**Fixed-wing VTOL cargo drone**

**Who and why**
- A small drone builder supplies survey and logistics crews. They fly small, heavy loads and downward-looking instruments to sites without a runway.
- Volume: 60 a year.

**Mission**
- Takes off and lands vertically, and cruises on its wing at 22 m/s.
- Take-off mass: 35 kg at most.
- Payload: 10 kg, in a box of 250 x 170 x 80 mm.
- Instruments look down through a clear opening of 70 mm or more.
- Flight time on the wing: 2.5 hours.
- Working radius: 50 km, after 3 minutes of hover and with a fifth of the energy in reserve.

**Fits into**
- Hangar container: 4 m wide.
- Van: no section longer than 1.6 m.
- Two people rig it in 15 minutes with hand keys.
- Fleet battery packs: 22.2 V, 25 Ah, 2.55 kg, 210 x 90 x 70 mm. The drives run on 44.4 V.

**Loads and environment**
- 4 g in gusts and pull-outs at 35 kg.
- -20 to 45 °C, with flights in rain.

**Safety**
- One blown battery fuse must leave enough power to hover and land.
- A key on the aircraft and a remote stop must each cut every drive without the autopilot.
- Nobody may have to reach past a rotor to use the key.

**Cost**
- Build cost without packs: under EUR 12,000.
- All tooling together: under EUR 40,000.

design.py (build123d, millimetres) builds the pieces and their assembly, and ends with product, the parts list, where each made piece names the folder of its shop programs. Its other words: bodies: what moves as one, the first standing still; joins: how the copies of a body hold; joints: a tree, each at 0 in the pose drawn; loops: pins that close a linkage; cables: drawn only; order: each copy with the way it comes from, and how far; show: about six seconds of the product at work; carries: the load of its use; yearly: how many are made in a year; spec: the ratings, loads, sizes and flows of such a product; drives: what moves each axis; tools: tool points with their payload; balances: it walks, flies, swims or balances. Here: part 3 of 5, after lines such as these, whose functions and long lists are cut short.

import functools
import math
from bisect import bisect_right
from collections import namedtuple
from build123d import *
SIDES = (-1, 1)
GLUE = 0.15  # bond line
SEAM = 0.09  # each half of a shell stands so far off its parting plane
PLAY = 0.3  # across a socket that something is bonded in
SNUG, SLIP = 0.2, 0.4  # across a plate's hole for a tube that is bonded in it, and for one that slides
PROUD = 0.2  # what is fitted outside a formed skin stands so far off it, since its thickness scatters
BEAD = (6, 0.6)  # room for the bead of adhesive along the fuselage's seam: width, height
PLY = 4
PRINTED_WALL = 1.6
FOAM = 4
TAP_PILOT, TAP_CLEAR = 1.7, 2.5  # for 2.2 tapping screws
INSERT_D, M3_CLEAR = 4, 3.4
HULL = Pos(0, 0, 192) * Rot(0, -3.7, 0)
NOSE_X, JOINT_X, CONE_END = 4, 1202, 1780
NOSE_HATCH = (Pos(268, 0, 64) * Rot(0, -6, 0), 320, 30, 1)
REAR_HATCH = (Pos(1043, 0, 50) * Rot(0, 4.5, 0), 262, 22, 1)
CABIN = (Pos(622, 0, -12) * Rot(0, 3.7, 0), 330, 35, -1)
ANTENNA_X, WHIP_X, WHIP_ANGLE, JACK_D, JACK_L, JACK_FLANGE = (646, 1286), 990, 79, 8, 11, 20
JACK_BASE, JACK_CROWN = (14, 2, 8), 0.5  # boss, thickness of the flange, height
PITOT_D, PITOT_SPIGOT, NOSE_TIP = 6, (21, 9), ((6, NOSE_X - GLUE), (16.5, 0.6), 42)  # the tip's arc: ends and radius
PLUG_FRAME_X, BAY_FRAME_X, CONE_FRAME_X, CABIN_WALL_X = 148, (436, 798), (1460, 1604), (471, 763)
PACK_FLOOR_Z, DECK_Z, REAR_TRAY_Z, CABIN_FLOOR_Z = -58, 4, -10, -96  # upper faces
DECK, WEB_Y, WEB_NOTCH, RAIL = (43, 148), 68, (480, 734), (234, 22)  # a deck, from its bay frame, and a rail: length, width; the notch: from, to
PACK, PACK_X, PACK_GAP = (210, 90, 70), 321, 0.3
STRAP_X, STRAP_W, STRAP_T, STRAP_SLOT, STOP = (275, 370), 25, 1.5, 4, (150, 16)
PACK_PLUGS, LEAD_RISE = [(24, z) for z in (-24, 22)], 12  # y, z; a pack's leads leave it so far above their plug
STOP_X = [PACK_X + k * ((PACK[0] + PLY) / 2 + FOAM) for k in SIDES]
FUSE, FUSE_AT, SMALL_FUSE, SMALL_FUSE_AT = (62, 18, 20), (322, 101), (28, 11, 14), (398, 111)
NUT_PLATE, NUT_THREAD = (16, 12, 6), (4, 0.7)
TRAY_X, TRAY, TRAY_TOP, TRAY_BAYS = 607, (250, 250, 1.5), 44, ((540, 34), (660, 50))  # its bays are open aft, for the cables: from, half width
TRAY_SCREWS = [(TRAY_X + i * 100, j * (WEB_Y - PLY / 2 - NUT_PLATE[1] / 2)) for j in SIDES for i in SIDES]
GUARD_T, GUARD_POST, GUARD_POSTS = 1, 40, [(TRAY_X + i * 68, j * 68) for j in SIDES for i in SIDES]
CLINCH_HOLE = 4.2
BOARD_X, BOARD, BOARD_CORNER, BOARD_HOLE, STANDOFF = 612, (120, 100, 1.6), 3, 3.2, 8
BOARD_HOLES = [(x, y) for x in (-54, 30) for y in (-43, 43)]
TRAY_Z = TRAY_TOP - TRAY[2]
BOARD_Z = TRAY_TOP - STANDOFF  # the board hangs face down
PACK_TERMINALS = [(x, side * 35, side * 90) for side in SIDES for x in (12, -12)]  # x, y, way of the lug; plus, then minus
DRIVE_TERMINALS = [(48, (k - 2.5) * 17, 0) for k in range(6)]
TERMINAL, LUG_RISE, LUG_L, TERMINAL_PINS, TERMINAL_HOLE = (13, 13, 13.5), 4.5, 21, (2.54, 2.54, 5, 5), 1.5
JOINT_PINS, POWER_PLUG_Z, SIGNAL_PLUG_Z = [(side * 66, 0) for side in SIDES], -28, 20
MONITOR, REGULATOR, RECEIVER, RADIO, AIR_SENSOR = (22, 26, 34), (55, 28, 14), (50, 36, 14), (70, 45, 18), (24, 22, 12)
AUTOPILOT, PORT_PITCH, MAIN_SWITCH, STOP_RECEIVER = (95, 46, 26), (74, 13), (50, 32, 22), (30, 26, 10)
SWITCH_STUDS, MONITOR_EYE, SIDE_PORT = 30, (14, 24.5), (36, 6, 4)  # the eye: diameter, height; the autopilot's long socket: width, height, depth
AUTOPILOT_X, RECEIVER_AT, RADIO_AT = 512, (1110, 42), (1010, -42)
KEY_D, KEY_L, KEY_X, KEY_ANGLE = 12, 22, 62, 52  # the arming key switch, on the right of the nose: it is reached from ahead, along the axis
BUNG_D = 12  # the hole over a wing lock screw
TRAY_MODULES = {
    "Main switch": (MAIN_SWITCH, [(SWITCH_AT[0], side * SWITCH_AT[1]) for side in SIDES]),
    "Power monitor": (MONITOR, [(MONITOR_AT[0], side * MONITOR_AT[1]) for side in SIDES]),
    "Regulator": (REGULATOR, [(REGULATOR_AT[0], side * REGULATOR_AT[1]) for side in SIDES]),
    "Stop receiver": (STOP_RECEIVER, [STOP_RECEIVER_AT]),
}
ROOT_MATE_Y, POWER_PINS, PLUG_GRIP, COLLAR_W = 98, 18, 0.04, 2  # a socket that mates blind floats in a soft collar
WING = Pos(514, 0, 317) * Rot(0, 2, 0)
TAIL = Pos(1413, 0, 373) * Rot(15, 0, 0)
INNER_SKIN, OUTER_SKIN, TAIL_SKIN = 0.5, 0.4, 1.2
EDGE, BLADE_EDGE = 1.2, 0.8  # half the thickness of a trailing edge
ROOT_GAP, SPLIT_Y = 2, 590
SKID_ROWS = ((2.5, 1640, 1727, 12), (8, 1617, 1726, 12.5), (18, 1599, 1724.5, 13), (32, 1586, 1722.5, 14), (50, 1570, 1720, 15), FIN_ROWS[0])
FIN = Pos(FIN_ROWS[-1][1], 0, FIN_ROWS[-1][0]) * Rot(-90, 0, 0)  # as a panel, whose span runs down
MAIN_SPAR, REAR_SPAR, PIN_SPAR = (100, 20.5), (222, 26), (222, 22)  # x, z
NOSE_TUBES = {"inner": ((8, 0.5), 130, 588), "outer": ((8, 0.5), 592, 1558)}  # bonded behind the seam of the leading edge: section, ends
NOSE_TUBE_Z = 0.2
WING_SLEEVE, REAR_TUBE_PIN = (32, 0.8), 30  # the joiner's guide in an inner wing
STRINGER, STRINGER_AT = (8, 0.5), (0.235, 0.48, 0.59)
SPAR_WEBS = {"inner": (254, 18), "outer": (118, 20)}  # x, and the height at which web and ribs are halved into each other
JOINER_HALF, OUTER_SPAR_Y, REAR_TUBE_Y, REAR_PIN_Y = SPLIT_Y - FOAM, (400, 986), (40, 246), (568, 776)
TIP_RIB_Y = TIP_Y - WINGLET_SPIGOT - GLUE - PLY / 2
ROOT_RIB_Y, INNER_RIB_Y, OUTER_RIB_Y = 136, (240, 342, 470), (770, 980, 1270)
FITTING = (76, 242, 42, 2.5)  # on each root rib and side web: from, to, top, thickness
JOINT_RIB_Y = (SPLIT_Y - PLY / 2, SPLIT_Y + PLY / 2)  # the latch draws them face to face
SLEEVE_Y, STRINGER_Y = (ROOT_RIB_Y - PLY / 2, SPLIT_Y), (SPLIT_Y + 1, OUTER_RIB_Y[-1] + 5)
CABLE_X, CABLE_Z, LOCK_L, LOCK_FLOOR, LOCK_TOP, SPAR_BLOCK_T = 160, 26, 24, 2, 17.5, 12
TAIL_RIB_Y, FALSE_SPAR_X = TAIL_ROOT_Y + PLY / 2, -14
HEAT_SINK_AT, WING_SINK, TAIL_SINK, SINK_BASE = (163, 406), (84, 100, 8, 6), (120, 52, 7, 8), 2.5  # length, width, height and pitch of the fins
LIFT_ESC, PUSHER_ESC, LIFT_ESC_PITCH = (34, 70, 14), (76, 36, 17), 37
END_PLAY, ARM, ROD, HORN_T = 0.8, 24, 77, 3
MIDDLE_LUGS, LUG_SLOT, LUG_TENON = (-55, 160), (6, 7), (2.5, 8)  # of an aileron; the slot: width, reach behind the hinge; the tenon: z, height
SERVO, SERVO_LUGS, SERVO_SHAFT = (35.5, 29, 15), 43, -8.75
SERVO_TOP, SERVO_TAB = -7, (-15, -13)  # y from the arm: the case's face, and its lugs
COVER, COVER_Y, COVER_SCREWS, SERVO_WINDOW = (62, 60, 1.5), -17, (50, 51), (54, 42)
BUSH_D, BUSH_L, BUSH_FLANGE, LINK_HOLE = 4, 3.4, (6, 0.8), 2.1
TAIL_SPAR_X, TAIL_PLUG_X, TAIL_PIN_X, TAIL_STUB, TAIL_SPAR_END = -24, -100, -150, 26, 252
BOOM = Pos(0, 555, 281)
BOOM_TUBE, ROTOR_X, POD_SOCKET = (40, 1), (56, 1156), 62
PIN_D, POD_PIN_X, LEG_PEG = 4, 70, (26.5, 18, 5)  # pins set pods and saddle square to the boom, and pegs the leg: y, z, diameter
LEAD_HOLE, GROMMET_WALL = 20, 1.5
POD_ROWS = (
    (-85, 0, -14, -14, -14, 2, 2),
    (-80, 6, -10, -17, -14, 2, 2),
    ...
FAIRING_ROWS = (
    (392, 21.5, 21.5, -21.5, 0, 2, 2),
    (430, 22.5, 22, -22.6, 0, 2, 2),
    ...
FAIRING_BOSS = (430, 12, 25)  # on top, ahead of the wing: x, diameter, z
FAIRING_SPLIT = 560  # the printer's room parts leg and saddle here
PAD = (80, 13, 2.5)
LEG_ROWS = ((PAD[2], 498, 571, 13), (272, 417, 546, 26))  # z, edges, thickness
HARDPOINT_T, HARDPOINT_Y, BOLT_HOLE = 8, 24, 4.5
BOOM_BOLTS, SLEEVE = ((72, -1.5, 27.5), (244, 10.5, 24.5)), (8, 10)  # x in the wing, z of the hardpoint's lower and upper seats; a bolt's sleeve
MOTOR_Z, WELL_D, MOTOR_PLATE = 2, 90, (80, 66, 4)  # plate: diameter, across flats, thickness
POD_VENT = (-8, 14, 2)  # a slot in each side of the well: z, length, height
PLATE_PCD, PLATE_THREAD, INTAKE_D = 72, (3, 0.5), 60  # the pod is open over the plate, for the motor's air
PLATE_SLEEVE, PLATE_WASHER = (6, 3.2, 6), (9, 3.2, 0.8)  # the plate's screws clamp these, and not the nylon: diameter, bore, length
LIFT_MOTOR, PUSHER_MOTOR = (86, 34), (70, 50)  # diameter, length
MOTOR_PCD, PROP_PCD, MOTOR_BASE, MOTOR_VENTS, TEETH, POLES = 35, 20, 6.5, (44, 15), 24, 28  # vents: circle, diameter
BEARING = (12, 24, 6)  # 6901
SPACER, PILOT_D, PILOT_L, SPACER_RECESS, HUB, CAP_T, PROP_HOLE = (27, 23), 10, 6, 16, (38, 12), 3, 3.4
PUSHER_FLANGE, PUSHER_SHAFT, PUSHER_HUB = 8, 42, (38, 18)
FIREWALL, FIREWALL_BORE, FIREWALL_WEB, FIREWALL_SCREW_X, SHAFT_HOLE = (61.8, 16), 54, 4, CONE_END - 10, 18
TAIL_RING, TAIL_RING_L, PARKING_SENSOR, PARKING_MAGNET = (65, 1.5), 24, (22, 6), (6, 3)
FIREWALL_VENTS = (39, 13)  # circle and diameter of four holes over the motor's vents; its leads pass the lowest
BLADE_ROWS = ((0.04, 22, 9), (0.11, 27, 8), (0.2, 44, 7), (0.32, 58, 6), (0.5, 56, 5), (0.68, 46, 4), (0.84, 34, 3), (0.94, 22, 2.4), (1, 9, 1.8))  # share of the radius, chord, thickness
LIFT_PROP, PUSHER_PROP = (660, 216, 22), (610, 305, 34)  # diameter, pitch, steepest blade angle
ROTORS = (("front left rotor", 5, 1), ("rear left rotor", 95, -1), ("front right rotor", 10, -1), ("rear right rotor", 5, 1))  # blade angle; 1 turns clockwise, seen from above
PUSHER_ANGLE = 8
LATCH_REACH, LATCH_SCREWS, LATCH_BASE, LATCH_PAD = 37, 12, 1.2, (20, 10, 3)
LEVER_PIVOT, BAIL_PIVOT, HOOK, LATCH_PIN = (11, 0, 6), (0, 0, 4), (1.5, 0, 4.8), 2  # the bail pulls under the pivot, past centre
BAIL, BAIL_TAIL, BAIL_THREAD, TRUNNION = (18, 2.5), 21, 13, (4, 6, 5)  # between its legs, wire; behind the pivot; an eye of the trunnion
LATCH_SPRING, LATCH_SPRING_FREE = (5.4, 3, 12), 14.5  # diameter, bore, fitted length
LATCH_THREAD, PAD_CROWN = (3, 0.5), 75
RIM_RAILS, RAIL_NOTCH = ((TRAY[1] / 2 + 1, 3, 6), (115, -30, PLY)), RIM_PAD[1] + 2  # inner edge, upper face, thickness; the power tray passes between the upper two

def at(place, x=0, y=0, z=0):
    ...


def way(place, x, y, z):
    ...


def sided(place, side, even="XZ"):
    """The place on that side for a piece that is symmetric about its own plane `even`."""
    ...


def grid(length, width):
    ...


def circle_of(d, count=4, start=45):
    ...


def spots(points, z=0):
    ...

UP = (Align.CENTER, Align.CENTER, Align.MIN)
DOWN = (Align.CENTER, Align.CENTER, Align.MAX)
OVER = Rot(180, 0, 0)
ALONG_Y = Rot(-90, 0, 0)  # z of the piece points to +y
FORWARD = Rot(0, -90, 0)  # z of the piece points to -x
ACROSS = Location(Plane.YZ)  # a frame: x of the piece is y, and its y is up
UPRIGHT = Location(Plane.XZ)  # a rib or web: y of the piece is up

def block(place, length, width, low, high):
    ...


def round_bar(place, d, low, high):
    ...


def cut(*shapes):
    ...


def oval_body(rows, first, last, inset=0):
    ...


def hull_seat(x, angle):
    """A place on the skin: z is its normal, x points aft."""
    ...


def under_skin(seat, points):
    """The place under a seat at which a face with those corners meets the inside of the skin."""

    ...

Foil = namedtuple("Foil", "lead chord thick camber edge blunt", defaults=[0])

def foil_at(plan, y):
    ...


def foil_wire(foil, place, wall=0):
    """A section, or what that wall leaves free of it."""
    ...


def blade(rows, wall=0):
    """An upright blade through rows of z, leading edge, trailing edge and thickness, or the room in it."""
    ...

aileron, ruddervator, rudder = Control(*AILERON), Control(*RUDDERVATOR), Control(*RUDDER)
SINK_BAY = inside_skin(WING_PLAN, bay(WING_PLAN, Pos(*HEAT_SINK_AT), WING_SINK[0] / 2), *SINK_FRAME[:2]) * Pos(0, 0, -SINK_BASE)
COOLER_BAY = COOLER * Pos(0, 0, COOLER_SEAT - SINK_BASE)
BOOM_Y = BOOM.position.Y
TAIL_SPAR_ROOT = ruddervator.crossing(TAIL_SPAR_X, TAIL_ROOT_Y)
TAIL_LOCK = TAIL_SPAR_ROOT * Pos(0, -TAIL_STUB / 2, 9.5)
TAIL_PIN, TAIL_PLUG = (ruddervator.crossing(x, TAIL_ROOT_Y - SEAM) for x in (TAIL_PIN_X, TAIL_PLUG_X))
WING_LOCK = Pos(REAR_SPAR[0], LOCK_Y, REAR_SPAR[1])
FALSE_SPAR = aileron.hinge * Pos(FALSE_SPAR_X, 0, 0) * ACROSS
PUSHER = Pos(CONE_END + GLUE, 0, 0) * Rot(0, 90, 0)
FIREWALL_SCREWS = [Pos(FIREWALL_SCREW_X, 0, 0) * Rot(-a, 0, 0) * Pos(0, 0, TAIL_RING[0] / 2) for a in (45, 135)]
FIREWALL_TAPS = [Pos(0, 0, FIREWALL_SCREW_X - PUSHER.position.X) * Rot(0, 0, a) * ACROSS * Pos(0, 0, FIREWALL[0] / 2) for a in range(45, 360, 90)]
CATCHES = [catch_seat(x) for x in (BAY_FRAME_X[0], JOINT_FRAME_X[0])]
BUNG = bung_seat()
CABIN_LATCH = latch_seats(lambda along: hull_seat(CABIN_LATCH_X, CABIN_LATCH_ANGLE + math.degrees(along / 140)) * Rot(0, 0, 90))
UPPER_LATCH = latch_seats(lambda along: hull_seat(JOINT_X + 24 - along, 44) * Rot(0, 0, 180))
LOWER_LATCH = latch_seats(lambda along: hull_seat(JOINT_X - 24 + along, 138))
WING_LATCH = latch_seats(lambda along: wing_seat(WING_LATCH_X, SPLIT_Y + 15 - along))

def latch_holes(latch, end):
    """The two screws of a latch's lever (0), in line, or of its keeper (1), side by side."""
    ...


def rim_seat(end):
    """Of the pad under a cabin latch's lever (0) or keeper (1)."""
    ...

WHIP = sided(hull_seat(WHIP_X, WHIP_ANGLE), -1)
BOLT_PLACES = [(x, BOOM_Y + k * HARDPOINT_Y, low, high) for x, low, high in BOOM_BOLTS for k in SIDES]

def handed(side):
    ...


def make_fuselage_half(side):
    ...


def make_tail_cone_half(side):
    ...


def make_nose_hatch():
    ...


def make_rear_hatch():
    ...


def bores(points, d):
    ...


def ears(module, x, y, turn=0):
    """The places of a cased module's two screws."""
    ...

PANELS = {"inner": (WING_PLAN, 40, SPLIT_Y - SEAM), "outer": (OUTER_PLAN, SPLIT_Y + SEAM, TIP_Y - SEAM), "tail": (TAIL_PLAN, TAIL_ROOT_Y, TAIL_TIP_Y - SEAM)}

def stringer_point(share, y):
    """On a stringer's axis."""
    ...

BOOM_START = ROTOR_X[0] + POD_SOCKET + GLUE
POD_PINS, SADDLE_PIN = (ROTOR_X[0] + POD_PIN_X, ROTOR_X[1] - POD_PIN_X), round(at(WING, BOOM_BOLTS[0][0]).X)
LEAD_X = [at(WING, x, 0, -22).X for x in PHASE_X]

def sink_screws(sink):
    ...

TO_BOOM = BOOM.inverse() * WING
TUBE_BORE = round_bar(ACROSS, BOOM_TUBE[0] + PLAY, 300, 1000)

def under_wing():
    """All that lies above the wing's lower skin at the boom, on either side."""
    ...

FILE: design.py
def leg_pegs(play=0):
    y, z, d = LEG_PEG
    return [round_bar(Pos(FAIRING_SPLIT, side * y, z) * ACROSS, d + play, -1, 5) for side in SIDES]


def make_leg():
    """The blade leg with the front of the boom's fairing."""
    rows = [(z - BOOM.position.Z, *rest) for z, *rest in LEG_ROWS]
    foot = rows[0][0]
    with BuildPart() as leg:
        with Locations((FAIRING_BOSS[0], 0, 0)):
            Cylinder(FAIRING_BOSS[1] / 2, FAIRING_BOSS[2], align=UP)
        fillet(leg.edges().sort_by(Axis.Z)[-1], 2)
        add([oval_body(FAIRING_ROWS, FAIRING_ROWS[0][0], FAIRING_SPLIT), blade(rows)])
        web = block(Pos(524, 0, foot) * Rot(0, -13, 0), 2, 40, 20, 300)
        cut((blade(rows, 2) & block(Pos(500, 0, 0), 200, 40, foot + 4, -27)).cut(web))
        cut(round_bar(Pos(522, 0, foot), 5, 0, 6), oval_body(FAIRING_ROWS, 488, FAIRING_SPLIT - 4, PRINTED_WALL), under_wing(), TUBE_BORE)
        add(leg_pegs())
    return leg.part


def make_saddle():
    """Fairs the boom into the wing. Its two bulkheads hold four nut plates, whose sleeves reach through the skin to the hardpoints."""
    (length, width, thick), (d, high) = NUT_PLATE, SLEEVE
    bolts = [TO_BOOM * Pos(x, y, low - high) for x, y, low, _ in BOLT_PLACES]
    with BuildPart() as saddle:
        add(oval_body(FAIRING_ROWS, FAIRING_SPLIT + GLUE, FAIRING_ROWS[-1][0]))
        bulkheads = [block(place, length, 160, -80, 30) for place in bolts[::2]]
        cut(oval_body(FAIRING_ROWS, FAIRING_SPLIT + 3, 856, PRINTED_WALL).cut(*bulkheads), under_wing())
        cut(TUBE_BORE, round_bar(Pos(SADDLE_PIN, 0, 0), PIN_D + PLAY, 0, 40), *leg_pegs(2 * PLAY))
        for place in bolts:
            cut(block(place, length + 2, width + PLAY, -thick - GLUE, GLUE), round_bar(place, d + PLAY, 0, 20), round_bar(place, BOLT_HOLE, -thick - 2, 0))
    return saddle.part


def motor_plate_outline(gap=0):
    with BuildSketch() as outline:
        Circle(MOTOR_PLATE[0] / 2 + gap)
        Rectangle(100, MOTOR_PLATE[1] + 2 * gap, mode=Mode.INTERSECT)
    return outline.sketch


def make_pod():
    """On the motor's axis; the boom's tube enters from +x. The motor's plate is screwed under a ledge, through four bonded sleeves, and draws its air through the top."""
    ledge, screws = MOTOR_Z + MOTOR_PLATE[2], spots(circle_of(PLATE_PCD))
    with BuildPart() as pod:
        add(oval_body(POD_ROWS, POD_ROWS[0][0] + 1, POD_ROWS[-1][0]))
        walls = [round_bar(Pos(), d + 2 * PRINTED_WALL, -30, top) for d, top in ((WELL_D, -0.4), (MOTOR_PLATE[0] + 1, ledge + 2.5), (INTAKE_D, 40))]
        cut(oval_body(POD_ROWS, -66, POD_SOCKET - 4, PRINTED_WALL).cut(*walls, *[round_bar(place, PLATE_WASHER[0] + 4.5, 0, 40) for place in screws]))
        cut(round_bar(Pos(), WELL_D, -30, -2), round_bar(Pos(), MOTOR_PLATE[0] + 1, -30, MOTOR_Z), round_bar(Pos(), INTAKE_D, 0, 40))
        extrude(motor_plate_outline(GLUE), ledge, mode=Mode.SUBTRACT)
        cut(round_bar(ACROSS, BOOM_TUBE[0] + PLAY, POD_SOCKET, 110), block(Pos(49, 0, 0), 30, 28, -6, MOTOR_Z), round_bar(Pos(POD_PIN_X, 0, 0), PIN_D + PLAY, -30, 30))
        cut(*[round_bar(place, d, low, 40) for place in screws for d, low in ((PLATE_WASHER[0] + 0.5, ledge + PLATE_SLEEVE[2]), (PLATE_SLEEVE[0] + SNUG, 0))])
        with BuildSketch(Plane.XZ), Locations((0, POD_VENT[0])):
            SlotOverall(*POD_VENT[1:])
        extrude(amount=WELL_D, both=True, mode=Mode.SUBTRACT)
    return pod.part


def make_motor_plate():
    with BuildPart() as motor_plate:
        with BuildSketch():
            add(motor_plate_outline())
            bores(circle_of(MOTOR_PCD), BOLT_HOLE)
            bores(circle_of(MOTOR_VENTS[0], 4, 0), MOTOR_VENTS[1])
            bores(circle_of(PLATE_PCD), PLATE_THREAD[0])
            bores([(0, 0)], SHAFT_HOLE)
        extrude(amount=MOTOR_PLATE[2])
    return motor_plate.part


def make_foot_pad():
    with BuildPart() as pad:
        with BuildSketch():
            SlotOverall(*PAD[:2])
        extrude(amount=PAD[2])
    return pad.part


# ---------------------------------------------------------------- drives: z from the motor's base toward its propeller


def make_prop_spacer():
    """A recess centres it on the bell, and a pilot centres the propeller on it."""
    with BuildPart() as spacer:
        Cylinder(SPACER[0] / 2, SPACER[1], align=UP)
        Cylinder(PILOT_D / 2 - 0.05, SPACER[1] + PILOT_L, align=UP)
        chamfer(spacer.edges().sort_by(Axis.Z)[-1], 0.5)
        cut(round_bar(Pos(), PILOT_D, 0, SPACER_RECESS), *[round_bar(Pos(x, y, 0), PROP_HOLE, 0, SPACER[1]) for x, y in circle_of(PROP_PCD)])
    return spacer.part


def make_prop_cap():
    with BuildPart() as cap:
        with BuildSketch():
            Circle(SPACER[0] / 2 + 1.5)
            bores(circle_of(PROP_PCD), PROP_HOLE)
        extrude(amount=CAP_T)
    return cap.part


def make_firewall():
    """A cup in the tail ring; the pusher motor stands on z = 0."""
    d, length = FIREWALL
    with BuildPart() as firewall:
        Cylinder(d / 2, length, align=DOWN)
        chamfer(firewall.edges().filter_by(GeomType.CIRCLE), 0.5)
        cut(round_bar(Pos(), FIREWALL_BORE, -length, -FIREWALL_WEB), round_bar(Pos(), SHAFT_HOLE, -length, 0))
        cut(*[round_bar(Pos(x, y, 0), BOLT_HOLE, -FIREWALL_WEB, 0) for x, y in circle_of(MOTOR_PCD)])
        cut(*[round_bar(place, FIREWALL_VENTS[1], -FIREWALL_WEB, 0) for place in spots(circle_of(FIREWALL_VENTS[0], 4, 0))])
        cut(*[round_bar(place, 3, -6, 1) for place in FIREWALL_TAPS])
    return firewall.part


def make_tail_ring():
    """Bonded in the end of the tail cone."""
    d, wall = TAIL_RING
    with BuildPart() as ring:
        Cylinder(d / 2, TAIL_RING_L, align=DOWN)
        Hole(d / 2 - wall)
        cut(*[round_bar(place, M3_CLEAR, -1, 4) for place in FIREWALL_TAPS])
    return ring.part


def bearing_seats(motor):
    return 3, motor[1] - 9 - BEARING[2]


def make_motor_base(motor):
    length, (low, high) = motor[1], bearing_seats(motor)
    with BuildPart() as base:
        Cylinder(32, MOTOR_BASE, align=UP)
        Cylinder(BEARING[1] / 2 + 2, high + BEARING[2], align=UP)
        cut(round_bar(Pos(), BEARING[1] - 4, 0, length), round_bar(Pos(), BEARING[1], 0, low + BEARING[2]), round_bar(Pos(), BEARING[1], high, length))
        cut(*[round_bar(Pos(x, y, 0), 4, 0, MOTOR_BASE) for x, y in circle_of(MOTOR_PCD)])
        cut(*[round_bar(Pos(x, y, 0), MOTOR_VENTS[1], 0, MOTOR_BASE) for x, y in circle_of(MOTOR_VENTS[0], 4, 0)])
    return base.part


def make_motor_stator(motor):
    """A lamination stack with a coil on each tooth."""
    d, length = motor
    r, low, high = d / 2 - 5, MOTOR_BASE + 3, length - 12
    with BuildPart() as stator:
        with BuildSketch(Plane.XY.offset(low)):
            Circle(r - 11)
            with PolarLocations(r - 6, TEETH):
                Rectangle(11.8, 2.6)
            bores([(0, 0)], BEARING[1] + 4)
        extrude(amount=high - low)
        with PolarLocations(r - 6, TEETH), Locations((0, 0, low - 2)):
            Box(8, (r - 10) * 2 * math.pi / TEETH - 0.8, high - low + 4, align=UP)
    return stator.part


def make_motor_magnets(motor):
    """The magnets on their steel back ring."""
    d, length = motor
    with BuildPart() as magnets:
        with BuildSketch(Plane.XY.offset(MOTOR_BASE + 2)):
            Circle(d / 2 - 1)
            Circle(d / 2 - 2.4, mode=Mode.SUBTRACT)
            with PolarLocations(d / 2 - 3.3, POLES):
                Rectangle(2.4, (d - 9) * math.pi / POLES - 1.4)
        extrude(amount=length - MOTOR_BASE - 13)
    return magnets.part


def make_motor_bell(motor):
    """The bell with its shaft, and the collar on which it hangs."""
    d, length = motor
    r, shaft = d / 2, BEARING[0] / 2 - 0.02
    with BuildPart() as bell:
        with BuildSketch(Plane.XZ):
            outside = [(0, length), (r - 13, length), (r, length - 8), (r, MOTOR_BASE + 1), (r - 1, MOTOR_BASE + 1), (r - 1, length - 9)]
            inside = [(r - 13, length - 2.5), (15, length - 2.5), (15, length - 7.5), (7.5, length - 7.5), (7.5, length - 8.9), (shaft, length - 8.9)]
            Polygon(*outside, *inside, (shaft, 2.9), (7.5, 2.9), (7.5, 1), (0, 1), align=None)
        revolve(axis=Axis.Z)
        cut(*[round_bar(Pos(x, y, 0), r - 29 if r > 38 else 7, length - 8.5, length) for x, y in circle_of(r + 3.5, 6, 0)])
        if motor == LIFT_MOTOR:
            add(round_bar(Pos(), PILOT_D - 0.1, length, length + 3))
            cut(*[round_bar(Pos(x, y, 0), 3, length - 7.5, length) for x, y in circle_of(PROP_PCD)])
        else:
            flange = length + PUSHER_FLANGE
            add([round_bar(Pos(), 28, length, flange), round_bar(Pos(), 8, flange, flange + PUSHER_SHAFT)])
            add([round_bar(Pos(0, y, 0), 3, flange, flange + 5) for y in (-PROP_PCD / 2, PROP_PCD / 2)])
    return bell.part


def make_motor_bearing():
    with BuildPart() as bearing:
        Cylinder(BEARING[1] / 2, BEARING[2], align=UP)
        Hole(BEARING[0] / 2)
    return bearing.part


def make_propeller(prop, hub, hand):
    """It drives air toward +z, turning right-handed (1) or left-handed (-1) about z."""
    d, pitch, steepest = prop
    sections = []
    for share, chord, thick in BLADE_ROWS:
        r = share * d / 2
        angle = min(math.degrees(math.atan2(pitch, 2 * math.pi * r)), steepest * min(share / 0.2, 1))
        foil = Foil(-0.4 * chord, chord, thick - BLADE_EDGE, -0.03 * chord, BLADE_EDGE / 2)
        sections.append(foil_wire(foil, Pos(r, 0, hub[1] / 2) * Rot(0, 0, -90) * Rot(0, -angle, 0)))
    one = Solid.make_loft(sections)
    with BuildPart() as propeller:
        Cylinder(hub[0] / 2, hub[1], align=UP)
        add([one, one.moved(Rot(0, 0, 180))])
        if prop == LIFT_PROP:
            cut(round_bar(Pos(), PILOT_D, 0, hub[1]), *[round_bar(Pos(x, y, 0), 3.2, 0, hub[1]) for x, y in circle_of(PROP_PCD)])
        else:
            cut(round_bar(Pos(), 8.1, 0, hub[1]), *[round_bar(Pos(0, y, 0), 3.1, 0, 6) for y in (-PROP_PCD / 2, PROP_PCD / 2)])
        handed(hand)
    return propeller.part


# ---------------------------------------------------------------- other bought units


def make_servo_case():
    """On the output's axis, in the plane of the arm."""
    length, high, thick = SERVO
    with BuildPart() as case:
        with Locations((-SERVO_SHAFT, SERVO_TOP - high / 2, 0)):
            Box(length, high, thick)
        fillet(case.edges().filter_by(Axis.Y), 1.5)
        with Locations((-SERVO_SHAFT, sum(SERVO_TAB) / 2, 0)):
            Box(SERVO_LUGS + 6, SERVO_TAB[1] - SERVO_TAB[0], thick - 4)
        add(round_bar(ALONG_Y, 11, SERVO_TOP, SERVO_TOP + 2))
        cut(round_bar(ALONG_Y, 6.1, SERVO_TOP - 8, 0), *[round_bar(Pos(k * SERVO_LUGS / 2 - SERVO_SHAFT, 0, 0) * ALONG_Y, TAP_CLEAR, *SERVO_TAB) for k in SIDES])
    return case.part

def make_servo_arm():
    """The servo's output: a 6 mm spline of 25 teeth, with its arm."""
    with BuildPart() as arm:
        with BuildSketch(Plane.XZ):
            Circle(4.8)
            with Locations((0, -ARM)):
                Circle(3.2)
            Polygon((-4.2, 0), (-3, -ARM), (3, -ARM), (4.2, 0), align=None)
            bores([(0, -ARM)], LINK_HOLE)
        extrude(amount=HORN_T / 2, both=True)
        add([round_bar(ALONG_Y, 6, SERVO_TOP - 7.9, 0), round_bar(ALONG_Y, 9, SERVO_TOP + 2.1, 0)])
    return arm.part


def make_pushrod():
    with BuildPart() as rod:
        with BuildSketch():
            with Locations((0, 0), (ROD, 0)):
                Circle(3.8)
            with Locations((ROD / 2, 0)):
                Rectangle(ROD, 3.4)
                Rectangle(ROD - 16, 4, mode=Mode.SUBTRACT)
            bores([(0, 0), (ROD, 0)], BUSH_D + 0.1)
        extrude(amount=1.5, both=True)
        add([round_bar(ACROSS, 3, 7, ROD - 7), round_bar(ACROSS, 4.6, 7.5, 18), round_bar(ACROSS, 4.6, ROD - 18, ROD - 7.5)])
    return rod.part


def make_case(size, corner=2.5):
    with BuildPart() as case:
        Box(*size, align=UP)
        fillet(case.edges().filter_by(Axis.Z), corner)
        chamfer(case.edges().group_by(Axis.Z)[-1], 1)
    return case.part


def make_module(size):
    """A cased board with two ears."""
    with BuildPart() as module:
        add(make_case(size))
        with BuildSketch():
            SlotOverall(size[1] + 14, 7, rotation=90)
            bores(ears(size, 0, 0), M3_CLEAR)
        extrude(amount=2)
    return module.part


def ring_lug(place):
    """An M6 screw on a cable's ring lug, whose barrel points along x."""
    with BuildSketch(place) as ring, Locations((3.5, 0)):
        SlotOverall(19, 12)
    extrude(ring.sketch, 1.5)
    add([round_bar(place, 10, 1.5, 7.5), round_bar(place * Pos(0, 0, LUG_RISE) * ACROSS, 8, 9, LUG_L)])


def make_main_switch():
    """In one piece with its two screws and the cables' ring lugs"""
    with BuildPart() as switch:
        add(make_module(MAIN_SWITCH))
        for turn in (0, 180):
            ring_lug(Rot(0, 0, turn) * Pos(SWITCH_STUDS / 2, 0, MAIN_SWITCH[2]))
    return switch.part


def make_power_monitor():
    """The string's cable, lug and all, passes through its eye."""
    d, z = MONITOR_EYE
    with BuildPart() as monitor:
        add(make_module(MONITOR))
        cut(round_bar(Pos(0, 0, z) * ACROSS, d, -MONITOR[0], MONITOR[0]))
    return monitor.part


def make_autopilot():
    length, width, high = AUTOPILOT
    with BuildPart() as autopilot:
        add(make_case((length, width, high - 10)))
        add(make_case((38, 38, high)))
        with Locations((0, 0, high - 10)), GridLocations(*PORT_PITCH, 2, 3):
            Box(12, 9, 8, mode=Mode.SUBTRACT)
        with Locations((0, width / 2, (high - 10) / 2)):
            Box(SIDE_PORT[0], 2 * SIDE_PORT[2], SIDE_PORT[1], mode=Mode.SUBTRACT)
    return autopilot.part


def make_pack():
    with BuildPart() as pack:
        Box(*PACK, align=UP)
        fillet(pack.edges().filter_by(Axis.X), 6)
    return pack.part


def make_strap():
    """Round the four packs and their floor."""
    width, high = 2 * PACK[1] + PACK_GAP, 2 * PACK[2] + PLY
    with BuildPart() as strap:
        with BuildSketch(Plane.YZ):
            RectangleRounded(width + 2 * STRAP_T, high + 2 * STRAP_T, STRAP_T + 0.1)
            Rectangle(width, high, mode=Mode.SUBTRACT)
        extrude(amount=STRAP_W / 2, both=True)
    return strap.part


def make_boom_grommet():
    """On the boom's axis, bent to the tube as fitted."""
    d, wall = BOOM_TUBE
    with BuildPart() as grommet:
        Cylinder(LEAD_HOLE / 2 + GROMMET_WALL, d, align=UP)
        add(round_bar(ACROSS, d + 2 * GROMMET_WALL, -d, d), mode=Mode.INTERSECT)
        cut(round_bar(ACROSS, d - 2 * wall - 2 * GROMMET_WALL, -d, d), round_bar(Pos(), LEAD_HOLE - 2 * GROMMET_WALL, 0, d))
        cut(round_bar(ACROSS, d, -d, d).cut(round_bar(ACROSS, d - 2 * wall, -d, d), round_bar(Pos(), LEAD_HOLE, 0, d)))
    return grommet.part


def make_firewall_grommet():
    """A sleeve with one flange, since the motor covers the hole's other side."""
    d = FIREWALL_VENTS[1]
    with BuildPart() as grommet:
        Cylinder(d / 2 - 0.05, FIREWALL_WEB - 0.5, align=UP)
        Cylinder(d / 2 + 0.75, GROMMET_WALL, align=DOWN)
        Hole(d / 2 - 1.2)
    return grommet.part


def make_connector(size, plug):
    """The halves meet at z = 0: the socket lies below, the plug above, with its keyed and tapered nose in the socket."""
    width, high, length = size
    with BuildPart() as half:
        with BuildSketch(Plane.XY.offset(SEAM if plug else -SEAM)):
            RectangleRounded(width, high, 2)
        extrude(amount=length if plug else -length)
        with BuildSketch(Plane.XY.offset(SEAM if plug else -SEAM)) as nose:
            Rectangle(width - 3 + PLUG_GRIP * plug, high - 3 + PLUG_GRIP * plug)
            chamfer(nose.vertices().group_by(Axis.Y)[-1], 1.5)
        extrude(amount=-6 if plug else -8.2, mode=Mode.ADD if plug else Mode.SUBTRACT)
        if plug:
            extrude(half.faces().sort_by(Axis.Z)[0], 2, taper=25)
    return half.part


def make_terminal():
    """A screw terminal that is pressed into the board, in one piece with its screw and the cable's ring lug"""
    with BuildPart() as terminal:
        Box(*TERMINAL, align=UP)
        with GridLocations(*TERMINAL_PINS):
            Cylinder(TERMINAL_HOLE / 2 + 0.02, 3, align=DOWN)
        ring_lug(Pos(0, 0, TERMINAL[2]))
    return terminal.part


def make_latch_base():
    """With the lever's pin between two ears, and a sprung safety catch that hooks over the lever's end."""
    x, _, z = LEVER_PIVOT
    with BuildPart() as base:
        with BuildSketch():
            RectangleRounded(30, 8.6, 1)
            bores([(k * LATCH_SCREWS / 2, 0) for k in SIDES], M3_CLEAR)
        extrude(amount=LATCH_BASE)
        with Locations([(x, side * 3.8, 0) for side in SIDES]):
            Box(5, 1, z + 1.5, align=UP)
        add([round_bar(Pos(LEVER_PIVOT) * ALONG_Y, LATCH_PIN, -5.5, 5.5), block(Pos(-13, 0, 0), 0.8, 3, 0, z + 3.5), block(Pos(-12.3, 0, 0), 2.2, 3, z + 2.5, z + 3.5)])
    return base.part


def make_latch_lever():
    """A channel, drawn shut; the bail's trunnion turns in its sides."""
    top = LEVER_PIVOT[2] + 2.4
    with BuildPart() as lever:
        add(block(Pos(-0.5, 0, 0), 29, 11, 2, top))
        chamfer(lever.edges().group_by(Axis.Z)[-1].filter_by(Axis.X), 0.8)
        cut(block(Pos(), 40, 9, 0, top - 0.8), block(Pos(-13.6, 0, 0), 2.2, 3.4, 0, top))
        cut(*[round_bar(Pos(point) * ALONG_Y, LATCH_PIN + 0.06, -6, 6) for point in (LEVER_PIVOT, BAIL_PIVOT)])
        cut(*[round_bar(Pos(k * LATCH_SCREWS / 2, 0, 0), 6.2, 0, top) for k in SIDES])
    return lever.part


def make_latch_trunnion():
    """A pin through the lever, with an eye on each end in which a leg of the bail slides."""
    with BuildPart() as trunnion:
        with GridLocations(0, BAIL[0], 1, 2):
            Box(*TRUNNION)
        add(round_bar(ALONG_Y, LATCH_PIN, -BAIL[0] / 2, BAIL[0] / 2))
        cut(*[round_bar(Pos(0, side * BAIL[0] / 2, 0) * ACROSS, BAIL[1] + 0.1, -5, 5) for side in SIDES])
    return trunnion.part


def make_latch_bail():
    """A U of wire round the keeper's hook; its threaded legs run back along x, through trunnion and springs."""
    y, d = BAIL[0] / 2, BAIL[1]
    with BuildPart() as bail:
        with BuildLine() as wire:
            FilletPolyline((-BAIL_TAIL, -y), (LATCH_REACH, -y), (LATCH_REACH, y), (-BAIL_TAIL, y), radius=4)
        with BuildSketch(Plane(wire.line @ 0, z_dir=wire.line % 0)):
            Circle(d / 2)
        sweep()
    return bail.part


def make_latch_keeper():
    with BuildPart() as keeper:
        with BuildSketch():
            RectangleRounded(9, 18, 2)
            bores([(0, k * LATCH_SCREWS / 2) for k in SIDES], M3_CLEAR)
        extrude(amount=LATCH_BASE)
        with BuildSketch(Plane.XZ):
            face, lip = HOOK[0] - BAIL[1] / 2, HOOK[2] + BAIL[1] / 2 + 0.2
            Polygon((-4, 0), (face, 0), (face, lip), (face + 3, lip), (face + 3, lip + 1.2), (face - 2, lip + 1.2), align=None)
        extrude(amount=2.8, both=True)
    return keeper.part


def make_stub_antenna():
    with BuildPart() as antenna:
        Cylinder(8.5, 70, align=UP)
        fillet(antenna.edges().sort_by(Axis.Z)[-1], 3)
        Cylinder(JACK_D / 2, JACK_L, align=DOWN)
    return antenna.part


def make_whip_antenna():
    """Its knuckle is set so that the whip points down and aft."""
    knuckle = Pos(0, 0, 38)
    with BuildPart() as whip:
        Cylinder(5, 38, align=UP)
        Cylinder(JACK_D / 2, JACK_L, align=DOWN)
        with Locations(knuckle):
            Sphere(5.6)
        add(round_bar(knuckle * Location(Plane((0, 0, 0), z_dir=(0.3, -0.95, -0.1))), 8.5, 0, 112))
    return whip.part


def make_pitot():
    with BuildPart() as pitot:
        add([round_bar(Pos(), PITOT_D, -26, 178), round_bar(Pos(), 9, 0, 18)])
        add(Solid.make_cone(3, 1.5, 4, Plane.XY.offset(178)))
        cut(round_bar(Pos(), 1.5, -26, 182))
    return pitot.part


def make_balance_ring():
    with BuildPart() as ring:
        Cylinder(4.5, 3, align=UP)
        Cylinder(2.5, 12, align=DOWN)
        with Locations((0, 0, 8.5)):
            Torus(5.5, 1.6, rotation=(90, 0, 0))
    return ring.part


def make_thumb_screw():
    with BuildPart() as screw:
        Cylinder(3, 14, align=UP)
        Cylinder(1.5, 10, align=DOWN)
    return screw.part


def make_arming_switch():
    """Its key comes out both on and off, so nothing stands proud that a finger could work."""
    with BuildPart() as switch:
        Cylinder(8, 2.5, align=UP)
        chamfer(switch.edges().sort_by(Axis.Z)[-1], 1)
        Cylinder(KEY_D / 2, KEY_L, align=DOWN)
        cut(block(Pos(), 6, 1.6, -6, 3))
    return switch.part


def make_bung():
    """Shuts the hole over a wing lock screw."""
    with BuildPart() as bung:
        Cylinder(BUNG_D / 2 + 2, 1.2, align=UP)
        chamfer(bung.edges().sort_by(Axis.Z)[-1], 0.8)
        Cylinder(BUNG_D / 2 + 0.15, 4, align=DOWN)
    return bung.part


# ---------------------------------------------------------------- standard parts


def make_screw(d, length, head, high, socket=0):
    with BuildPart() as screw:
        Cylinder(head / 2, high, align=UP)
        chamfer(screw.edges().sort_by(Axis.Z)[-1], high * (0.1 if high == d else 0.35))
        Cylinder(d / 2, length, align=DOWN)
        with BuildSketch(Plane.XY.offset(high)):
            if socket:
                RegularPolygon(socket / 2, 6, major_radius=False)
            else:
                Rectangle(head / 2, head / 8)
                Rectangle(head / 8, head / 2)
        extrude(amount=-high / 2, mode=Mode.SUBTRACT)
    return screw.part


def make_cap_screw(d, length):
    head, socket = {2: (3.8, 1.5), 3: (5.5, 2.5), 4: (7, 3)}[d]
    return make_screw(d, length, head, d, socket)


def make_tapping_screw(length):
    return make_screw(2.2, length, 4.2, 1.8)


def make_button_screw(length):
    return make_screw(3, length, 5.7, 1.65, 2)


def make_sleeve(outside, bore, low, high):
    with BuildPart() as sleeve:
        add(round_bar(Pos(), outside, low, high))
        if bore:
            Hole(bore / 2)
    return sleeve.part


def make_dowel(d, length):
    with BuildPart() as dowel:
        Cylinder(d / 2, length, align=UP)
        chamfer(dowel.edges().filter_by(GeomType.CIRCLE), d / 10)
    return dowel.part


def make_clinch_nut():
    with BuildPart() as nut:
        Cylinder(6.3 / 2, 1.5, align=UP)
        Cylinder(CLINCH_HOLE / 2, 0.9, align=DOWN)
        Hole(1.5)
    return nut.part


def make_nut(d, flats, high):
    with BuildPart() as nut:
        with BuildSketch():
            RegularPolygon(flats / 2, 6, major_radius=False)
        extrude(amount=high)
        Hole(d / 2)
    return nut.part


def make_lock_nut(d, flats, high, collar):
    with BuildPart() as nut:
        add(make_nut(d, flats, high))
        Cylinder(flats * 0.46, collar, align=UP)
        Hole(d / 2)
    return nut.part


# ---------------------------------------------------------------- where the copies lie: left before right, front before rear


def both(*places, even="XZ"):
    return [sided(place, side, even) for side in SIDES for place in places]


def each(places, *offsets):
    return [place * offset for place in places for offset in offsets]


def frame_at(x):
    return HULL * Pos(x, 0, 0) * ACROSS


def floor_at(top, x=0):
    return HULL * Pos(x, 0, top - PLY / 2)


def ribs_at(*stations, panel=WING):
    return both(*(panel * Pos(0, y, 0) * UPRIGHT for y in stations), even="XY")


def pad_place(frame, latch, end, crowned):
    seat = latch[end] * Rot(0, 0, 90 * end)
    corners = [(x, y, -crowned * x * x / 2 / PAD_CROWN) for x, y in grid(LATCH_PAD[0] - 1, LATCH_PAD[1] - 1) + grid(0, LATCH_PAD[1] - 1) * crowned]
    return frame * (under_skin(seat, corners) if frame is HULL else seat * Pos(0, 0, -(OUTER_SKIN, INNER_SKIN)[end] - GLUE * (1 + end)))


def pads(name):
    ends = [(frame, latch, end) for frame, latch in LATCHES for end in (0, 1)]
    return both(*(pad_place(*end, kind == "Crowned pad") for end, kind in zip(ends, PAD_KINDS) if kind == name))


def rim_rails(end):
    _, top, thick = RIM_RAILS[end]
    return both(HULL * Pos(0, 0, top - thick / 2), even="XY")


def bail_place(frame, latch):
    pivot, hook = (at(seat * Pos(0, 0, PROUD), *point) for seat, point in zip(latch, (BAIL_PIVOT, HOOK)))
    return frame * Location(Plane(pivot, hook - pivot, (hook - pivot).cross(way(latch[0], 0, 1, 0))))


def nose_tubes(panel):
    ((d, _), *ends), plan = NOSE_TUBES[panel], PANELS[panel][0]
    start, end = (Vector(foil_at(plan, y).lead + plan[-1] + GLUE + d / 2, y, NOSE_TUBE_Z) for y in ends)
    return both(WING * Location(Plane(start, z_dir=end - start)))


def stringers():
    ends = [[stringer_point(share, y) for y in STRINGER_Y] for share in STRINGER_AT]
    return both(*(WING * Location(Plane(start, z_dir=end - start)) for start, end in ends))


def linkages(place, even="XZ"):
    """For the left aileron and ruddervator, then the right ones, then the rudder."""
    return both(*(panel * p for panel, control in CONTROLS for p in place(control)), even=even) + [sided(FIN * p, -1, even) for p in place(rudder)]


CONTROLS = ((WING, aileron), (TAIL, ruddervator))
CABIN_PLACE, BOARD_PLACE = HULL * CABIN[0], HULL * Pos(BOARD_X, 0, BOARD_Z) * OVER
PODS = both(BOOM * Pos(ROTOR_X[0], 0, 0), BOOM * Pos(ROTOR_X[1], 0, 0) * Rot(0, 0, 180))
LIFT_MOTORS = each(PODS, Pos(0, 0, MOTOR_Z) * OVER)
LIFT_ROTORS = [Pos(motor.position) * Rot(0, 0, angle) * OVER for motor, (_, angle, _) in zip(LIFT_MOTORS, ROTORS)]
PUSHER_ROTOR = HULL * PUSHER * Rot(0, 0, PUSHER_ANGLE)
PROP_Z, PUSHER_PROP_Z = LIFT_MOTOR[1] + SPACER[1], PUSHER_MOTOR[1] + PUSHER_FLANGE
SINKS = both(WING * SINK_BAY)
JACK_SEATS = [hull_seat(x, 0) for x in ANTENNA_X] + [WHIP]
JACKS = [HULL * seat * Pos(0, 0, high) for seat, high in zip(JACK_SEATS, (BEAD[1], BEAD[1], PROUD))]
CATCH_PLACES = both(*(HULL * under_skin(seat, circle_of(9, 8)) for seat in CATCHES))
LATCHES = ((HULL, CABIN_LATCH), (HULL, UPPER_LATCH), (HULL, LOWER_LATCH), (WING, WING_LATCH))
CABIN_LEVER, CABIN_KEEPER, UPPER_LEVER, UPPER_KEEPER, LOWER_LEVER, LOWER_KEEPER, WING_LEVER, WING_KEEPER = range(8)
PAD_KINDS = [{CABIN_LEVER: "Sill pad", CABIN_KEEPER: "Cabin pad", UPPER_KEEPER: "Crowned pad", LOWER_KEEPER: "Crowned pad"}.get(end, "Latch pad") for end in range(8)]
LINK_PINS = linkages(lambda control: control.pins)
BOLTS = [WING * Pos(x, y, 0) for x, y, _, _ in BOLT_PLACES]
PACK_MATES = [HULL * Pos(PLUG_FRAME_X + PLY, side * y, z) * ACROSS * Rot(0, 0, 180 * (side * z > 0)) * OVER for side in SIDES for y, z in PACK_PLUGS]  # each turned to its plus lead
POWER_MATES = PACK_MATES + [HULL * Pos(JOINT_X, 0, POWER_PLUG_Z) * ACROSS]  # the live side has the socket
ROOT_MATES = both(WING * Pos(CABLE_X, ROOT_MATE_Y, CABLE_Z) * ALONG_Y, even="YZ")
SIGNAL_MATES = both(WING * Pos(CABLE_X, SPLIT_Y, CABLE_Z) * ALONG_Y, TAIL * TAIL_PLUG * ALONG_Y, even="YZ") + [HULL * Pos(JOINT_X, 0, SIGNAL_PLUG_Z) * ACROSS]
MODULES = {
    "Satellite receiver": (RECEIVER, both(HULL * Pos(*RECEIVER_AT, REAR_TRAY_Z))),
    "Radio": (RADIO, [HULL * Pos(*RADIO_AT, REAR_TRAY_Z)]),
    "Airspeed sensor": (AIR_SENSOR, [HULL * Pos(PLUG_FRAME_X - PLY / 2, 0, 0) * ACROSS * Rot(0, 180, 0)]),
}
EARS = [place * ear for size, places in MODULES.values() for place in places for ear in ears(size, 0, 0)]
TRAY_PLACES = {name: each([HULL], *(spot * OVER for spot in spots(points, TRAY_Z))) for name, (_, points) in TRAY_MODULES.items()}
TRAY_EARS = [place * ear for name, places in TRAY_PLACES.items() for place in places for ear in ears(TRAY_MODULES[name][0], 0, 0)]
AUTOPILOT_PLACE = HULL * Pos(AUTOPILOT_X, 0, TRAY_Z) * Rot(0, 0, 90) * OVER
SLEEVES = both(*(bolt * Pos(0, 0, low - SLEEVE[1]) for bolt, (_, _, low, _) in zip(BOLTS, BOLT_PLACES)))
LEVERS = both(*(frame * latch[0] * Pos(0, 0, PROUD) for frame, latch in LATCHES))
BAILS = both(*(bail_place(frame, latch) for frame, latch in LATCHES))
BAIL_LEGS = each(BAILS, *(Pos(-TRUNNION[0] / 2, side * BAIL[0] / 2, 0) * FORWARD for side in SIDES))
PLATE_SLEEVES = each(PODS, *spots(circle_of(PLATE_PCD), MOTOR_Z + MOTOR_PLATE[2]))
PLACES = {
    # fuselage
    "Hatch catch": CATCH_PLACES,
    "Hatch insert": CATCH_PLACES,
    "Thumb screw": both(*(HULL * seat * Pos(0, 0, high) for seat, high in zip(CATCHES, (0.2, 0.45)))),
    "Antenna base": [HULL * under_skin(seat, circle_of(JACK_D + 2, 8) + [(x, y, -JACK_CROWN) for x, y in circle_of(JACK_FLANGE, 8)]) * OVER for seat in JACK_SEATS],
    "Stub antenna": JACKS[:2],
    "Side web": both(HULL * Pos(0, WEB_Y, 0) * UPRIGHT, even="XY"),
    "Deck": [floor_at(DECK_Z, x) * Rot(0, 0, turn) for x, turn in zip(BAY_FRAME_X, (0, 180))],
    "Tray rail": both(floor_at(TRAY_TOP + PLY, TRAY_X) * Pos(0, TRAY_SCREWS[-1][1], 0), even="YZ"),
    "Pack stop": [HULL * Pos(x, 0, PACK_FLOOR_Z + STOP[1] / 2) * ACROSS for x in STOP_X],
    "Pack cushion": [HULL * Pos(PACK_X + k * (PACK[0] + FOAM) / 2, 0, PACK_FLOOR_Z + STOP[1] / 2) * ACROSS for k in SIDES],
    "Wing lock": both(WING * WING_LOCK, even="YZ"),
    "Wing lock insert": both(WING * WING_LOCK * Pos(0, 0, -LOCK_TOP) * OVER),
    "Wing lock screw": both(WING * WING_LOCK * Pos(0, 0, LOCK_TOP)),
    "Bung": both(HULL * BUNG * Pos(0, 0, PROUD)),
    "Tail dowel": [HULL * Pos(JOINT_X - 12, y, z) * ACROSS for y, z in JOINT_PINS],
    "Latch base": LEVERS,
    "Latch lever": LEVERS,
    "Latch trunnion": BAILS,
    "Latch bail": BAILS,
    "Latch spring": BAIL_LEGS,
    "Latch nut": each(BAIL_LEGS, Pos(0, 0, LATCH_SPRING[2])),
    "Latch keeper": both(*(frame * latch[1] * Pos(0, 0, PROUD) for frame, latch in LATCHES)),
    "Latch pad": pads("Latch pad"),
    "Crowned pad": pads("Crowned pad"),
    "Sill pad": both(HULL * rim_seat(0)),
    "Cabin pad": both(HULL * rim_seat(1)),
    "Sill rail": rim_rails(0),
    "Cabin rail": rim_rails(1),
    "Latch screw": both(*(frame * hole * Pos(0, 0, PROUD + LATCH_BASE) for frame, latch in LATCHES for end in (0, 1) for hole in latch_holes(latch, end))),
    # electrics
    "Pack": both(*(HULL * Pos(PACK_X, (PACK[1] + PACK_GAP) / 2, PACK_FLOOR_Z + k * PACK[2]) for k in (0, 1))),
    "Pack strap": [HULL * Pos(x, 0, PACK_FLOOR_Z - PLY / 2 + PACK[2]) for x in STRAP_X],
    "String fuse": both(HULL * Pos(*FUSE_AT, PACK_FLOOR_Z)),
    "Avionics fuse": both(HULL * Pos(*SMALL_FUSE_AT, PACK_FLOOR_Z)),
    "Power socket": POWER_MATES,
    "Power plug": POWER_MATES,
    "Root socket": ROOT_MATES,
    "Root plug": ROOT_MATES,
    "Signal socket": SIGNAL_MATES,
    "Signal plug": SIGNAL_MATES,
    "Root collar": each(ROOT_MATES, Pos(0, 0, WEB_Y - ROOT_MATE_Y)),
    "Power collar": each(POWER_MATES[4:], Pos(0, 0, -PLY / 2)),
    "Signal collar": [mate * Pos(0, 0, -PLY / 2 - 4 * (k in (1, 3))) for k, mate in enumerate(SIGNAL_MATES)],
    "Nut plate": each(SLEEVES, Pos(0, 0, -NUT_PLATE[2])) + each([HULL], *spots(TRAY_SCREWS, TRAY_TOP + PLY)),  # eight in the saddles, four on the rails
    "Tray screw": each([HULL], *(spot * OVER for spot in spots(TRAY_SCREWS, TRAY_Z))),
    "Standoff": each([BOARD_PLACE], *spots(BOARD_HOLES, -STANDOFF)),
    "Guard post": each([HULL], *(spot * OVER for spot in spots(GUARD_POSTS, TRAY_TOP))),
    "Guard screw": each([HULL], *(spot * OVER for spot in spots(GUARD_POSTS, TRAY_TOP - GUARD_POST - GUARD_T))),
    "Board screw": each([BOARD_PLACE], *spots(BOARD_HOLES, BOARD[2])),
    "Terminal": [BOARD_PLACE * Pos(x, y, BOARD[2]) * Rot(0, 0, turn) for x, y, turn in PACK_TERMINALS + DRIVE_TERMINALS],
    **{name: places for name, (_, places) in MODULES.items()},
    "Module nut": each(EARS, Pos(0, 0, -PLY) * OVER),
    "Module screw": each(EARS, Pos(0, 0, 2)),
    **TRAY_PLACES,
    "Tray nut": each(TRAY_EARS, Pos(0, 0, -TRAY[2]) * OVER),
    "Tray module screw": each(TRAY_EARS, Pos(0, 0, 2)),
    # wing and tail
    "Root rib": ribs_at(ROOT_RIB_Y),
    "Wing fitting": ribs_at(WEB_Y - (PLY + FITTING[3]) / 2),
    "Root fitting": ribs_at(ROOT_RIB_Y + (PLY + FITTING[3]) / 2),
    "Wing sleeve": both(WING * Pos(MAIN_SPAR[0], SLEEVE_Y[0], MAIN_SPAR[1]) * ALONG_Y),
    **{f"{panel.title()} spar web": both(WING * Pos(x, 0, 0) * ACROSS, even="XY") for panel, (x, _) in SPAR_WEBS.items()},
    "Stringer": stringers(),
    "Inner rib": ribs_at(INNER_RIB_Y[0]),
    "Second inner rib": ribs_at(INNER_RIB_Y[1]),
    "Third inner rib": ribs_at(INNER_RIB_Y[2]),
    "Inner joint rib": ribs_at(JOINT_RIB_Y[0]),
    "Outer joint rib": ribs_at(JOINT_RIB_Y[1]),
    "First outer rib": ribs_at(OUTER_RIB_Y[0]),
    "Second outer rib": ribs_at(OUTER_RIB_Y[1]),
    "Third outer rib": ribs_at(OUTER_RIB_Y[2]),
    "Tip rib": ribs_at(TIP_RIB_Y),
    "Inner hardpoint": ribs_at(BOOM_Y - HARDPOINT_Y),
    "Outer hardpoint": ribs_at(BOOM_Y + HARDPOINT_Y),
    "False spar": both(WING * FALSE_SPAR, even="XY"),
    "Outer spar": both(WING * Pos(MAIN_SPAR[0], OUTER_SPAR_Y[0], MAIN_SPAR[1]) * ALONG_Y),
    "Joiner buffer": both(WING * Pos(MAIN_SPAR[0], JOINER_HALF, MAIN_SPAR[1]) * ALONG_Y),
    "Inner nose tube": nose_tubes("inner"),
    "Outer nose tube": nose_tubes("outer"),
    "Rear tube": both(WING * Pos(REAR_SPAR[0], REAR_TUBE_Y[0], REAR_SPAR[1]) * ALONG_Y),
    "Rear tube pin": both(WING * Pos(REAR_SPAR[0] - REAR_TUBE_PIN / 2, ROOT_RIB_Y, REAR_SPAR[1]) * ACROSS),
    "Rear pin": both(WING * Pos(PIN_SPAR[0], REAR_PIN_Y[0], PIN_SPAR[1]) * ALONG_Y),
    "Heat sink frame": each(SINKS, Pos(0, 0, SINK_BASE)),
    "Wing heat sink": SINKS,
    "Lift controller": each(SINKS, *(Pos(k * LIFT_ESC_PITCH / 2, 0, SINK_BASE) for k in SIDES)),
    "Wing sink screw": each(SINKS, *(spot * OVER for spot in spots(sink_screws(WING_SINK)))),
    "Heat sink screw": each([HULL * COOLER_BAY], *(spot * OVER for spot in spots(sink_screws(TAIL_SINK)))),
    "Tail root rib": ribs_at(TAIL_RIB_Y, panel=TAIL),
    "Tail spar": both(TAIL * TAIL_SPAR_ROOT * Pos(0, -TAIL_STUB, 0) * ALONG_Y),
    "Tail pin": both(TAIL * TAIL_PIN * Pos(0, -15, 0) * ALONG_Y),
    "Tail tip": both(TAIL, even="XY"),
    "Tail lock washer": both(TAIL * TAIL_LOCK),
    "Tail lock screw": both(TAIL * TAIL_LOCK * Pos(0, 0, 0.8)),
    # control surfaces
    "Aileron": both(WING * aileron.surface),
    "Aileron hinge rod": both(WING * aileron.surface * ALONG_Y),
    "Aileron inner lug": both(WING * aileron.lugs[0], even="XY"),
    "Aileron outer lug": both(WING * aileron.lugs[1], even="XY"),
    "Aileron middle lug": both(*(WING * aileron.hinge * Pos(0, y, 0) * UPRIGHT for y in MIDDLE_LUGS), even="XY"),
    "Ruddervator": both(TAIL * ruddervator.surface),
    "Ruddervator hinge rod": both(TAIL * ruddervator.surface * ALONG_Y),
    "Ruddervator inner lug": both(TAIL * ruddervator.lugs[0], even="XY"),
    "Ruddervator outer lug": both(TAIL * ruddervator.lugs[1], even="XY"),
    "Horn": linkages(lambda control: [control.horn]),
    "Servo cover": linkages(lambda control: [control.cover], "YZ"),
    "Cover screw": linkages(lambda control: [control.cover * spot * OVER for spot in spots(grid(*COVER_SCREWS))]),
    "Servo": linkages(lambda control: [control.servo], "XY"),
    "Servo arm": linkages(lambda control: [control.arm], "YZ"),
    "Servo screw": linkages(lambda control: [control.servo * Pos(k * SERVO_LUGS / 2 - SERVO_SHAFT, SERVO_TAB[1], 0) * ALONG_Y for k in SIDES]),
    "Pushrod": linkages(lambda control: [control.rod]),
    "Link bush": LINK_PINS,
    "Link screw": each(LINK_PINS, Pos(0, 0, BUSH_L + BUSH_FLANGE[1])),
    "Link nut": each(LINK_PINS, Pos(0, 0, -HORN_T) * OVER),
    # booms and lift drives
    "Boom tube": both(BOOM * Pos(BOOM_START, 0, 0) * ACROSS, even="YZ"),
    "Boom grommet": both(*(BOOM * Pos(x, 0, 0) for x in LEAD_X)),
    "Leg": both(BOOM),
    "Foot pad": both(Pos(sum(LEG_ROWS[0][1:3]) / 2, BOOM_Y, 0)) + [Pos(sum(SKID_ROWS[0][1:3]) / 2, 0, 0)],
    "Saddle": both(BOOM),
    "Saddle pin": both(BOOM * Pos(SADDLE_PIN, 0, BOOM_TUBE[0] / 2 - 4)),
    "Bolt sleeve": SLEEVES,
    "Front boom bolt": both(*each(BOLTS[:2], Pos(0, 0, BOOM_BOLTS[0][2]))),
    "Rear boom bolt": both(*each(BOLTS[2:], Pos(0, 0, BOOM_BOLTS[1][2]))),
    "Motor pod": PODS,
    "Pod pin": each(PODS, Pos(POD_PIN_X, 0, -22)),
    "Motor plate": each(PODS, Pos(0, 0, MOTOR_Z)),
    "Motor plate sleeve": PLATE_SLEEVES,
    "Motor plate washer": each(PLATE_SLEEVES, Pos(0, 0, PLATE_SLEEVE[2])),
    "Motor plate screw": each(PLATE_SLEEVES, Pos(0, 0, PLATE_SLEEVE[2] + PLATE_WASHER[2])),
    "Lift motor screw": each(PODS, *spots(circle_of(MOTOR_PCD), MOTOR_Z + MOTOR_PLATE[2])),
    "Lift motor base": LIFT_MOTORS,
    "Lift motor stator": LIFT_MOTORS,
    "Lift motor bearing": each(LIFT_MOTORS, *(Pos(0, 0, z) for z in bearing_seats(LIFT_MOTOR))),
    "Lift motor bell": LIFT_ROTORS,
    "Lift motor magnets": LIFT_ROTORS,
    "Propeller spacer": each(LIFT_ROTORS, Pos(0, 0, LIFT_MOTOR[1])),
    "Clockwise propeller": [rotor * Pos(0, 0, PROP_Z) for rotor, (_, _, hand) in zip(LIFT_ROTORS, ROTORS) if hand > 0],
    "Anticlockwise propeller": [rotor * Pos(0, 0, PROP_Z) for rotor, (_, _, hand) in zip(LIFT_ROTORS, ROTORS) if hand < 0],
    "Propeller cap": each(LIFT_ROTORS, Pos(0, 0, PROP_Z + HUB[1])),
    "Propeller screw": each(LIFT_ROTORS, *spots(circle_of(PROP_PCD), PROP_Z + HUB[1] + CAP_T)),
    # pusher
    "Firewall screw": both(*(HULL * screw for screw in FIREWALL_SCREWS)),
    "Pusher motor screw": each([HULL * PUSHER], *(spot * OVER for spot in spots(circle_of(MOTOR_PCD), -FIREWALL_WEB))),
    "Pusher motor bearing": each([HULL * PUSHER], *(Pos(0, 0, z) for z in bearing_seats(PUSHER_MOTOR))),
}


def placed(name, piece):
    return [place * piece for place in PLACES[name]]

if __name__ == "__main__":
    assembly = Compound(
        children=[
            HULL * make_fuselage_half(-1),  # Fuselage left-1
            HULL * make_fuselage_half(1),  # Fuselage right-1
            HULL * make_tail_cone_half(-1),  # Tail cone left-1
            HULL * make_tail_cone_half(1),  # Tail cone right-1
            HULL * NOSE_HATCH[0] * make_nose_hatch(),  # Nose hatch-1
            HULL * REAR_HATCH[0] * make_rear_hatch(),  # Rear hatch-1
